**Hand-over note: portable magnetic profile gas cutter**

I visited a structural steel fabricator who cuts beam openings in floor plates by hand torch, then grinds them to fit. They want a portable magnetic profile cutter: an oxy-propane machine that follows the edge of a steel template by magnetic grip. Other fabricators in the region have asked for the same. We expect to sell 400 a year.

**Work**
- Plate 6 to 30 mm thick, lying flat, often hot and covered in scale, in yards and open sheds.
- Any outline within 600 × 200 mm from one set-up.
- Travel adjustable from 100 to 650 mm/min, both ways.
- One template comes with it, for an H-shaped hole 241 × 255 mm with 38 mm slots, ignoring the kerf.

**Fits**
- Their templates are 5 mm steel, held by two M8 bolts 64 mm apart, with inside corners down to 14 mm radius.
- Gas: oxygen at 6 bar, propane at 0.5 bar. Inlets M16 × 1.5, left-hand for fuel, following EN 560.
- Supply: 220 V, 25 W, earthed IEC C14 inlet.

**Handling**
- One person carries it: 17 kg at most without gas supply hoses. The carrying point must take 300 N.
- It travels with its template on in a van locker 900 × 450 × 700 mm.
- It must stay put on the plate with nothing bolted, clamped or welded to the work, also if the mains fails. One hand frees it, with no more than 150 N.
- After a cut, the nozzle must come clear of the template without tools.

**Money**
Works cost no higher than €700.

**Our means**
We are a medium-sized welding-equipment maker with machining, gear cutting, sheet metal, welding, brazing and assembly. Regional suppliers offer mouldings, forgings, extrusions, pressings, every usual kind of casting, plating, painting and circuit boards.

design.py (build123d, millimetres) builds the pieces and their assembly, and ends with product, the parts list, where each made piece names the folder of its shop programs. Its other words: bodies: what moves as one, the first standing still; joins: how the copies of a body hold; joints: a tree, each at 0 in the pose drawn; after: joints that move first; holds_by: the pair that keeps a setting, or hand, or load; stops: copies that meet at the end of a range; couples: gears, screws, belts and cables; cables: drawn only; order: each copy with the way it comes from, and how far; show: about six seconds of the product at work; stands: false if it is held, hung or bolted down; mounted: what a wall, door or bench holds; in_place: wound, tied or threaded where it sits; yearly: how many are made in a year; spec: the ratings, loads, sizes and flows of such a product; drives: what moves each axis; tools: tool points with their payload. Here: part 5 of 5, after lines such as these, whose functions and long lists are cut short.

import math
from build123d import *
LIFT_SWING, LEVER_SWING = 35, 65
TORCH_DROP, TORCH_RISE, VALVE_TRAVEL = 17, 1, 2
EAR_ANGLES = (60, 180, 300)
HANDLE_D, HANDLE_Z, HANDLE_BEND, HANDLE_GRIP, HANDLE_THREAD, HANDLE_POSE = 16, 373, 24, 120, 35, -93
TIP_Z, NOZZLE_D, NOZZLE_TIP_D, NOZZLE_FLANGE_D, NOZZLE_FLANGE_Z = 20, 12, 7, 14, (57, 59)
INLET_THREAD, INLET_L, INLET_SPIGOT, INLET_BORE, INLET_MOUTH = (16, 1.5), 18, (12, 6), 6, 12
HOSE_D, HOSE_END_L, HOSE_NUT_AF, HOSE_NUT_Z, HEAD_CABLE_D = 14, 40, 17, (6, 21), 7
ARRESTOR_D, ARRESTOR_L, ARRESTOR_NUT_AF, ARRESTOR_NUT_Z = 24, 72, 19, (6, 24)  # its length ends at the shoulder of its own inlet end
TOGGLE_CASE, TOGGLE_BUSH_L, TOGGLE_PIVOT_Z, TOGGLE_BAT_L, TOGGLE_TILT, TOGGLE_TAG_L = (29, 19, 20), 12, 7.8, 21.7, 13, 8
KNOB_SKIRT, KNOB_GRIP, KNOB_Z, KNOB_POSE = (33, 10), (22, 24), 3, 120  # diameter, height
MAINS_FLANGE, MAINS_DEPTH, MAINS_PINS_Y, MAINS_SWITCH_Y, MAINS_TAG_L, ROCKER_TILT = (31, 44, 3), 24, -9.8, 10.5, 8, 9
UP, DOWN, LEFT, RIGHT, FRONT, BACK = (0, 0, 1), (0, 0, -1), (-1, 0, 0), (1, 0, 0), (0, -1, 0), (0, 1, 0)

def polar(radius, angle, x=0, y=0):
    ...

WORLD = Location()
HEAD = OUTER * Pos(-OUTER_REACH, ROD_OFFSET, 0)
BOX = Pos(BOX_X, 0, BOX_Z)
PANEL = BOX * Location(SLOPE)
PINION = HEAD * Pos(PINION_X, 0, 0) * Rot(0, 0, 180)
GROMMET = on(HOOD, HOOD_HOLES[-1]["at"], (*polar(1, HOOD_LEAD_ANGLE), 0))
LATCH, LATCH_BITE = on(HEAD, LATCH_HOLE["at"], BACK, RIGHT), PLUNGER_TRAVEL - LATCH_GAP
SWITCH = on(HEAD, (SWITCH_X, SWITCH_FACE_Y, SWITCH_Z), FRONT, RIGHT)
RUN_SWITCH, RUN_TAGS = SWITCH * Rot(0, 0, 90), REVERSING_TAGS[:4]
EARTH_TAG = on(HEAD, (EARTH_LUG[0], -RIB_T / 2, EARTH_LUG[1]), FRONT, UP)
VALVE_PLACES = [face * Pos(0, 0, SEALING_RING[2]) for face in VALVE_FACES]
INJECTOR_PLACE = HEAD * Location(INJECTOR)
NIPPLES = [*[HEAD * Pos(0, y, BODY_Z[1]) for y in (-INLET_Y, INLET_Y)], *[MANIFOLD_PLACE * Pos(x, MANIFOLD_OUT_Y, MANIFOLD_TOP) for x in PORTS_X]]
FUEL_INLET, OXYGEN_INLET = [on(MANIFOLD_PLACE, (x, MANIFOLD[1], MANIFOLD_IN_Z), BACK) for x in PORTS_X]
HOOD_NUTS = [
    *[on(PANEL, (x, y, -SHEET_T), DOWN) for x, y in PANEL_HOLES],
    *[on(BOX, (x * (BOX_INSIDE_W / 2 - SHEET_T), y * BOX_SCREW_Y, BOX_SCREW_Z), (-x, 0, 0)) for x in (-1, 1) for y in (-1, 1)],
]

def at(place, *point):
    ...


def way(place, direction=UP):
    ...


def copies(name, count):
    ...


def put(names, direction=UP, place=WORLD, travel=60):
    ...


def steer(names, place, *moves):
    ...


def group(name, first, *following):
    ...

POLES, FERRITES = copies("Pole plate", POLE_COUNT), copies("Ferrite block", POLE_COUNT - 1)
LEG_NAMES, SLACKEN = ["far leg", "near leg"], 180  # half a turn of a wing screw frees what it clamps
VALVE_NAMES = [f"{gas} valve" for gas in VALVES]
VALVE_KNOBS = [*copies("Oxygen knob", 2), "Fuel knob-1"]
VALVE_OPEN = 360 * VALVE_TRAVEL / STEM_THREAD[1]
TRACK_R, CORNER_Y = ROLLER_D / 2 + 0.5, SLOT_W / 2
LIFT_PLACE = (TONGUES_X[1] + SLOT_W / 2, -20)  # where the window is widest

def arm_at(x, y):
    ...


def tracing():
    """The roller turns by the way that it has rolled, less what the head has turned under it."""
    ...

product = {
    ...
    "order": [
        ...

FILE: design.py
        group("pole ring", "Pole ring-1", put("Scraper ring-1", DOWN)),
        group("gear case", "Gear case-1", put("Rest pad-1", DOWN), put(["Latch body-1", "Latch pin-1"], UP, LATCH)),
        group("run switch", "Switch plate-1", steer(["Run switch-1", "Run switch bat-1"], RUN_SWITCH, (0, 0, -TOGGLE_BUSH_L - 1), (7, 0, -30)), steer(["Switch nut-1"], RUN_SWITCH, (0, 0, TOGGLE_BUSH_L), (-7, 0, 30))),
        group("gear cover", "Gear cover-1", put(["Gear motor-1", "Motor shaft-1"], travel=100), put(copies("Motor screw", 3), DOWN), put("Pinion-1", DOWN), put("Pinion screw-1", RIGHT, PINION, 130)),
        group("motor cover", "Motor cover-1", put("Grommet-1", UP, GROMMET)),
        group("head", "Magnet barrel-1", put("@spindle", travel=130), put("@keeper", DOWN, travel=70), put("Ring magnet-1", DOWN), put("@pole ring", DOWN), put("Pole screw-1", RIGHT, HEAD),
              put("@gear case"), *[put(f"Neck screw-{k + 1}", (*polar(1, a), 0), HEAD) for k, a in enumerate(EAR_ANGLES[::2])], put("Neck clamp screw-1", LEFT, HEAD), put("Gear wheel-1"), put("Circlip-1"),
              put(["Idler pin-1", "Case dowel-1"]), put("Idler gear-1"), put("@gear cover"), put(copies("Case screw", 3), travel=120), put("Roller-1", DOWN),
              put("@motor cover", travel=80), put(copies("Motor cover screw", 3), travel=80), put("Earth tag-1", UP, EARTH_TAG), put("Earth screw-1", UP, EARTH_TAG), put("Cord grip-1", travel=90),
              put("@run switch", UP, SWITCH), put(copies("Switch plate screw", 4), UP, SWITCH)),
        put("@head", travel=200), put("Hinge pin-1", FRONT, HEAD, 80),
        *[group(name, f"Valve bonnet-{k + 1}", put(f"Valve O-ring-{k + 1}", UP, place), put(f"Valve stem-{k + 1}", DOWN, place), put(VALVE_KNOBS[k], UP, place), put(f"Knob nut-{k + 1}", UP, place))
          for k, (name, place) in enumerate(zip(VALVE_NAMES, VALVE_PLACES))],
        group("injector jet", "Injector jet-1", put("Injector O-ring-1", DOWN, INJECTOR_PLACE)),
        group("torch", "Valve body-1", put("Oxygen tube-1", DOWN), put("Torch tube-1", DOWN, travel=250), put("Torch barrel-1", DOWN, travel=250), put("Nozzle seat-1", DOWN),
              put(["Hose nipple-1", "Fuel nipple-1", "Passage plug-1"]), put("Venturi-1", UP, INJECTOR_PLACE), put("@injector jet", UP, INJECTOR_PLACE),
              put("Stop collar-1", DOWN, travel=250), put("Collar screw-1", RIGHT, HEAD),
              *[put(name, UP, place) for k, place in enumerate(VALVE_PLACES) for name in (f"Sealing ring-{k + 1}", f"@{VALVE_NAMES[k]}")]),
        put("@torch", travel=350), put("Clamp wing screw-1", FRONT, HEAD), put("Nozzle-1", DOWN), put("Nozzle nut-1", DOWN),
        group("chassis", "Box chassis-1", put("Box side-1", LEFT), put([*copies("Standoff", 4), "Earth stud-1"], DOWN), put("Power supply-1", travel=200), put(copies("Supply washer", 2), DOWN), put(copies("Supply screw", 2), DOWN)),
        put("@chassis", travel=350), put(copies("Floor screw", 4), travel=200), put("Speed board-1", travel=200), put(copies("Board screw", 4), travel=200),
        *[put(name, travel=200) for name in ("Earth washer-1", "Earth terminal-1", "Earth nut-1", "Earth terminal-4", "Earth nut-4")],
        group("distributor", "Distributor-1", put(["Hose nipple-2", "Fuel nipple-2"]), put(["Fuel inlet-1", "Oxygen inlet-1"], BACK), put(["Fuel arrestor-1", "Oxygen arrestor-1"], BACK), put(copies("Inlet cap", 2), BACK)),
        group("hood", "Box hood-1", put("Inlet hood-1", BACK), *[steer([f"Hood nut-{k + 1}"], WORLD, Vector(way(place)) * 10, (0, 0, -200)) for k, place in enumerate(HOOD_NUTS)], put("Earth stud-2", BACK),
              *[steer([name], BOX, (0, -20, 0), (0, 0, -100)) for name in (*copies("Inlet nut", 2), "Earth washer-2", "Earth terminal-2", "Earth nut-2")],
              put("@distributor", BACK), steer(copies("Distributor screw", 2), BOX, (0, -20, 0), (0, 0, -180)),
              put(["Mains inlet-1", "Mains rocker-1"], BACK), put(copies("Inlet screw", 2), BACK), steer(["Head socket-1"], BOX, (0, -30, 0), (0, 0, -120)), put("Socket nut-1", BACK)),
        put("@hood", travel=200), put(copies("Box screw", 4)[:2], LEFT, travel=20), put(copies("Box screw", 4)[2:], RIGHT),
        group("panel", "Panel-1", put("Earth stud-3", UP, PANEL), *[put(f"Earth {name}-3", DOWN, PANEL) for name in ("washer", "terminal", "nut")],
              put(["Direction switch-1", "Direction switch bat-1"], DOWN, PANEL), put(["Potentiometer-1", "Potentiometer shaft-1"], DOWN, PANEL), put(["Pilot lamp-1", "Fuse holder-1"], UP, PANEL),
              put(["Switch nut-2", "Potentiometer nut-1"], UP, PANEL), put(copies("Back nut", 2), DOWN, PANEL), put("Speed knob-1", UP, PANEL)),
        put("@panel", UP, PANEL, 80), put(copies("Panel screw", 4), UP, PANEL),
        put("Head plug-1", BACK), put(["Oxygen check valve-1", "Fuel check valve-1", "Hose end-1", "Fuel hose end-1"]), {"put": copies("Cable tie", 3), "in_place": "tied"},
    ],
    # It stands on two feet and the magnet, which holds it to the plate that it cuts with some 650 N: 21 N m against the 9 N m of the
    # arm stretched out sideways. Without the magnet that tips it, so the head is brought over the template before the lever is
    # thrown, and stays there on a bench. Nothing is bolted down
    "stands": False,
    "mounted": POLES,
    "show": [
        {"move": {"mains switch": 2 * ROCKER_TILT, "fuel valve": VALVE_OPEN / 2, "preheat oxygen valve": VALVE_OPEN / 2, "clamp screw": SLACKEN}, "seconds": 0.5},
        {"move": {"torch height": -TORCH_DROP + 2}, "seconds": 0.3},
        {"move": {"clamp screw": 0, "cutting oxygen valve": VALVE_OPEN, "speed knob": KNOB_POSE, "direction switch": TOGGLE_TILT}, "seconds": 0.6},
        *tracing(),
        {"move": {"direction switch": 0, "clamp screw": SLACKEN, **{name: 0 for name in VALVE_NAMES}}, "seconds": 0.5},
        {"move": {"torch height": 0, **arm_at(LIFT_PLACE[0], CORNER_Y)}, "seconds": 0.5},
        {"move": {"clamp screw": 0, **arm_at(*LIFT_PLACE)}, "seconds": 0.3},
        {"move": {"head lift": LIFT_SWING}, "seconds": 0.7},
        {"move": {"head latch": -LATCH_BITE}, "seconds": 0.2},
    ],
    "spec": {
        "grams": 15700, "volts": 220, "watts": 25,
        "loads": [
            {"on": "Handle-1", "newtons": 300, "way": UP, "at": at(Rot(0, 0, HANDLE_POSE), HANDLE_GRIP / 2, 0, HANDLE_Z)},
            {"joint": "release lever", "newtons": 150},
            *[{"in": name, "bar": 6} for name in ("Valve body-1", "Oxygen tube-1", "Distributor-1")],
        ],
        "flows": [
            {"of": "oxygen", "bar": 6, "in": at(NIPPLES[1], 0, 0, HOSE_END_L - 2), "out": at(HEAD, 0, 0, TIP_Z + 2), "open": {"cutting oxygen valve": VALVE_OPEN}, "shut": {"cutting oxygen valve": 0}},
            {"of": "oxygen", "bar": 6, "in": at(NIPPLES[1], 0, 0, HOSE_END_L - 2), "out": at(HEAD, *polar(2.35, 45), TIP_Z + 2), "open": {"preheat oxygen valve": VALVE_OPEN}, "shut": {"preheat oxygen valve": 0}},
            {"of": "propane", "bar": 0.5, "in": at(NIPPLES[0], 0, 0, HOSE_END_L - 2), "out": at(HEAD, *polar(2.35, 45), TIP_Z + 2), "open": {"fuel valve": VALVE_OPEN}, "shut": {"fuel valve": 0}},
            *[{"of": gas, "bar": bar, "in": at(inlet, 0, 0, ARRESTOR_L + INLET_L - 2), "out": at(outlet, 0, 0, HOSE_END_L - 2)} for gas, bar, inlet, outlet in (("propane", 0.5, FUEL_INLET, NIPPLES[2]), ("oxygen", 6, OXYGEN_INLET, NIPPLES[3]))],
        ],
    },
}
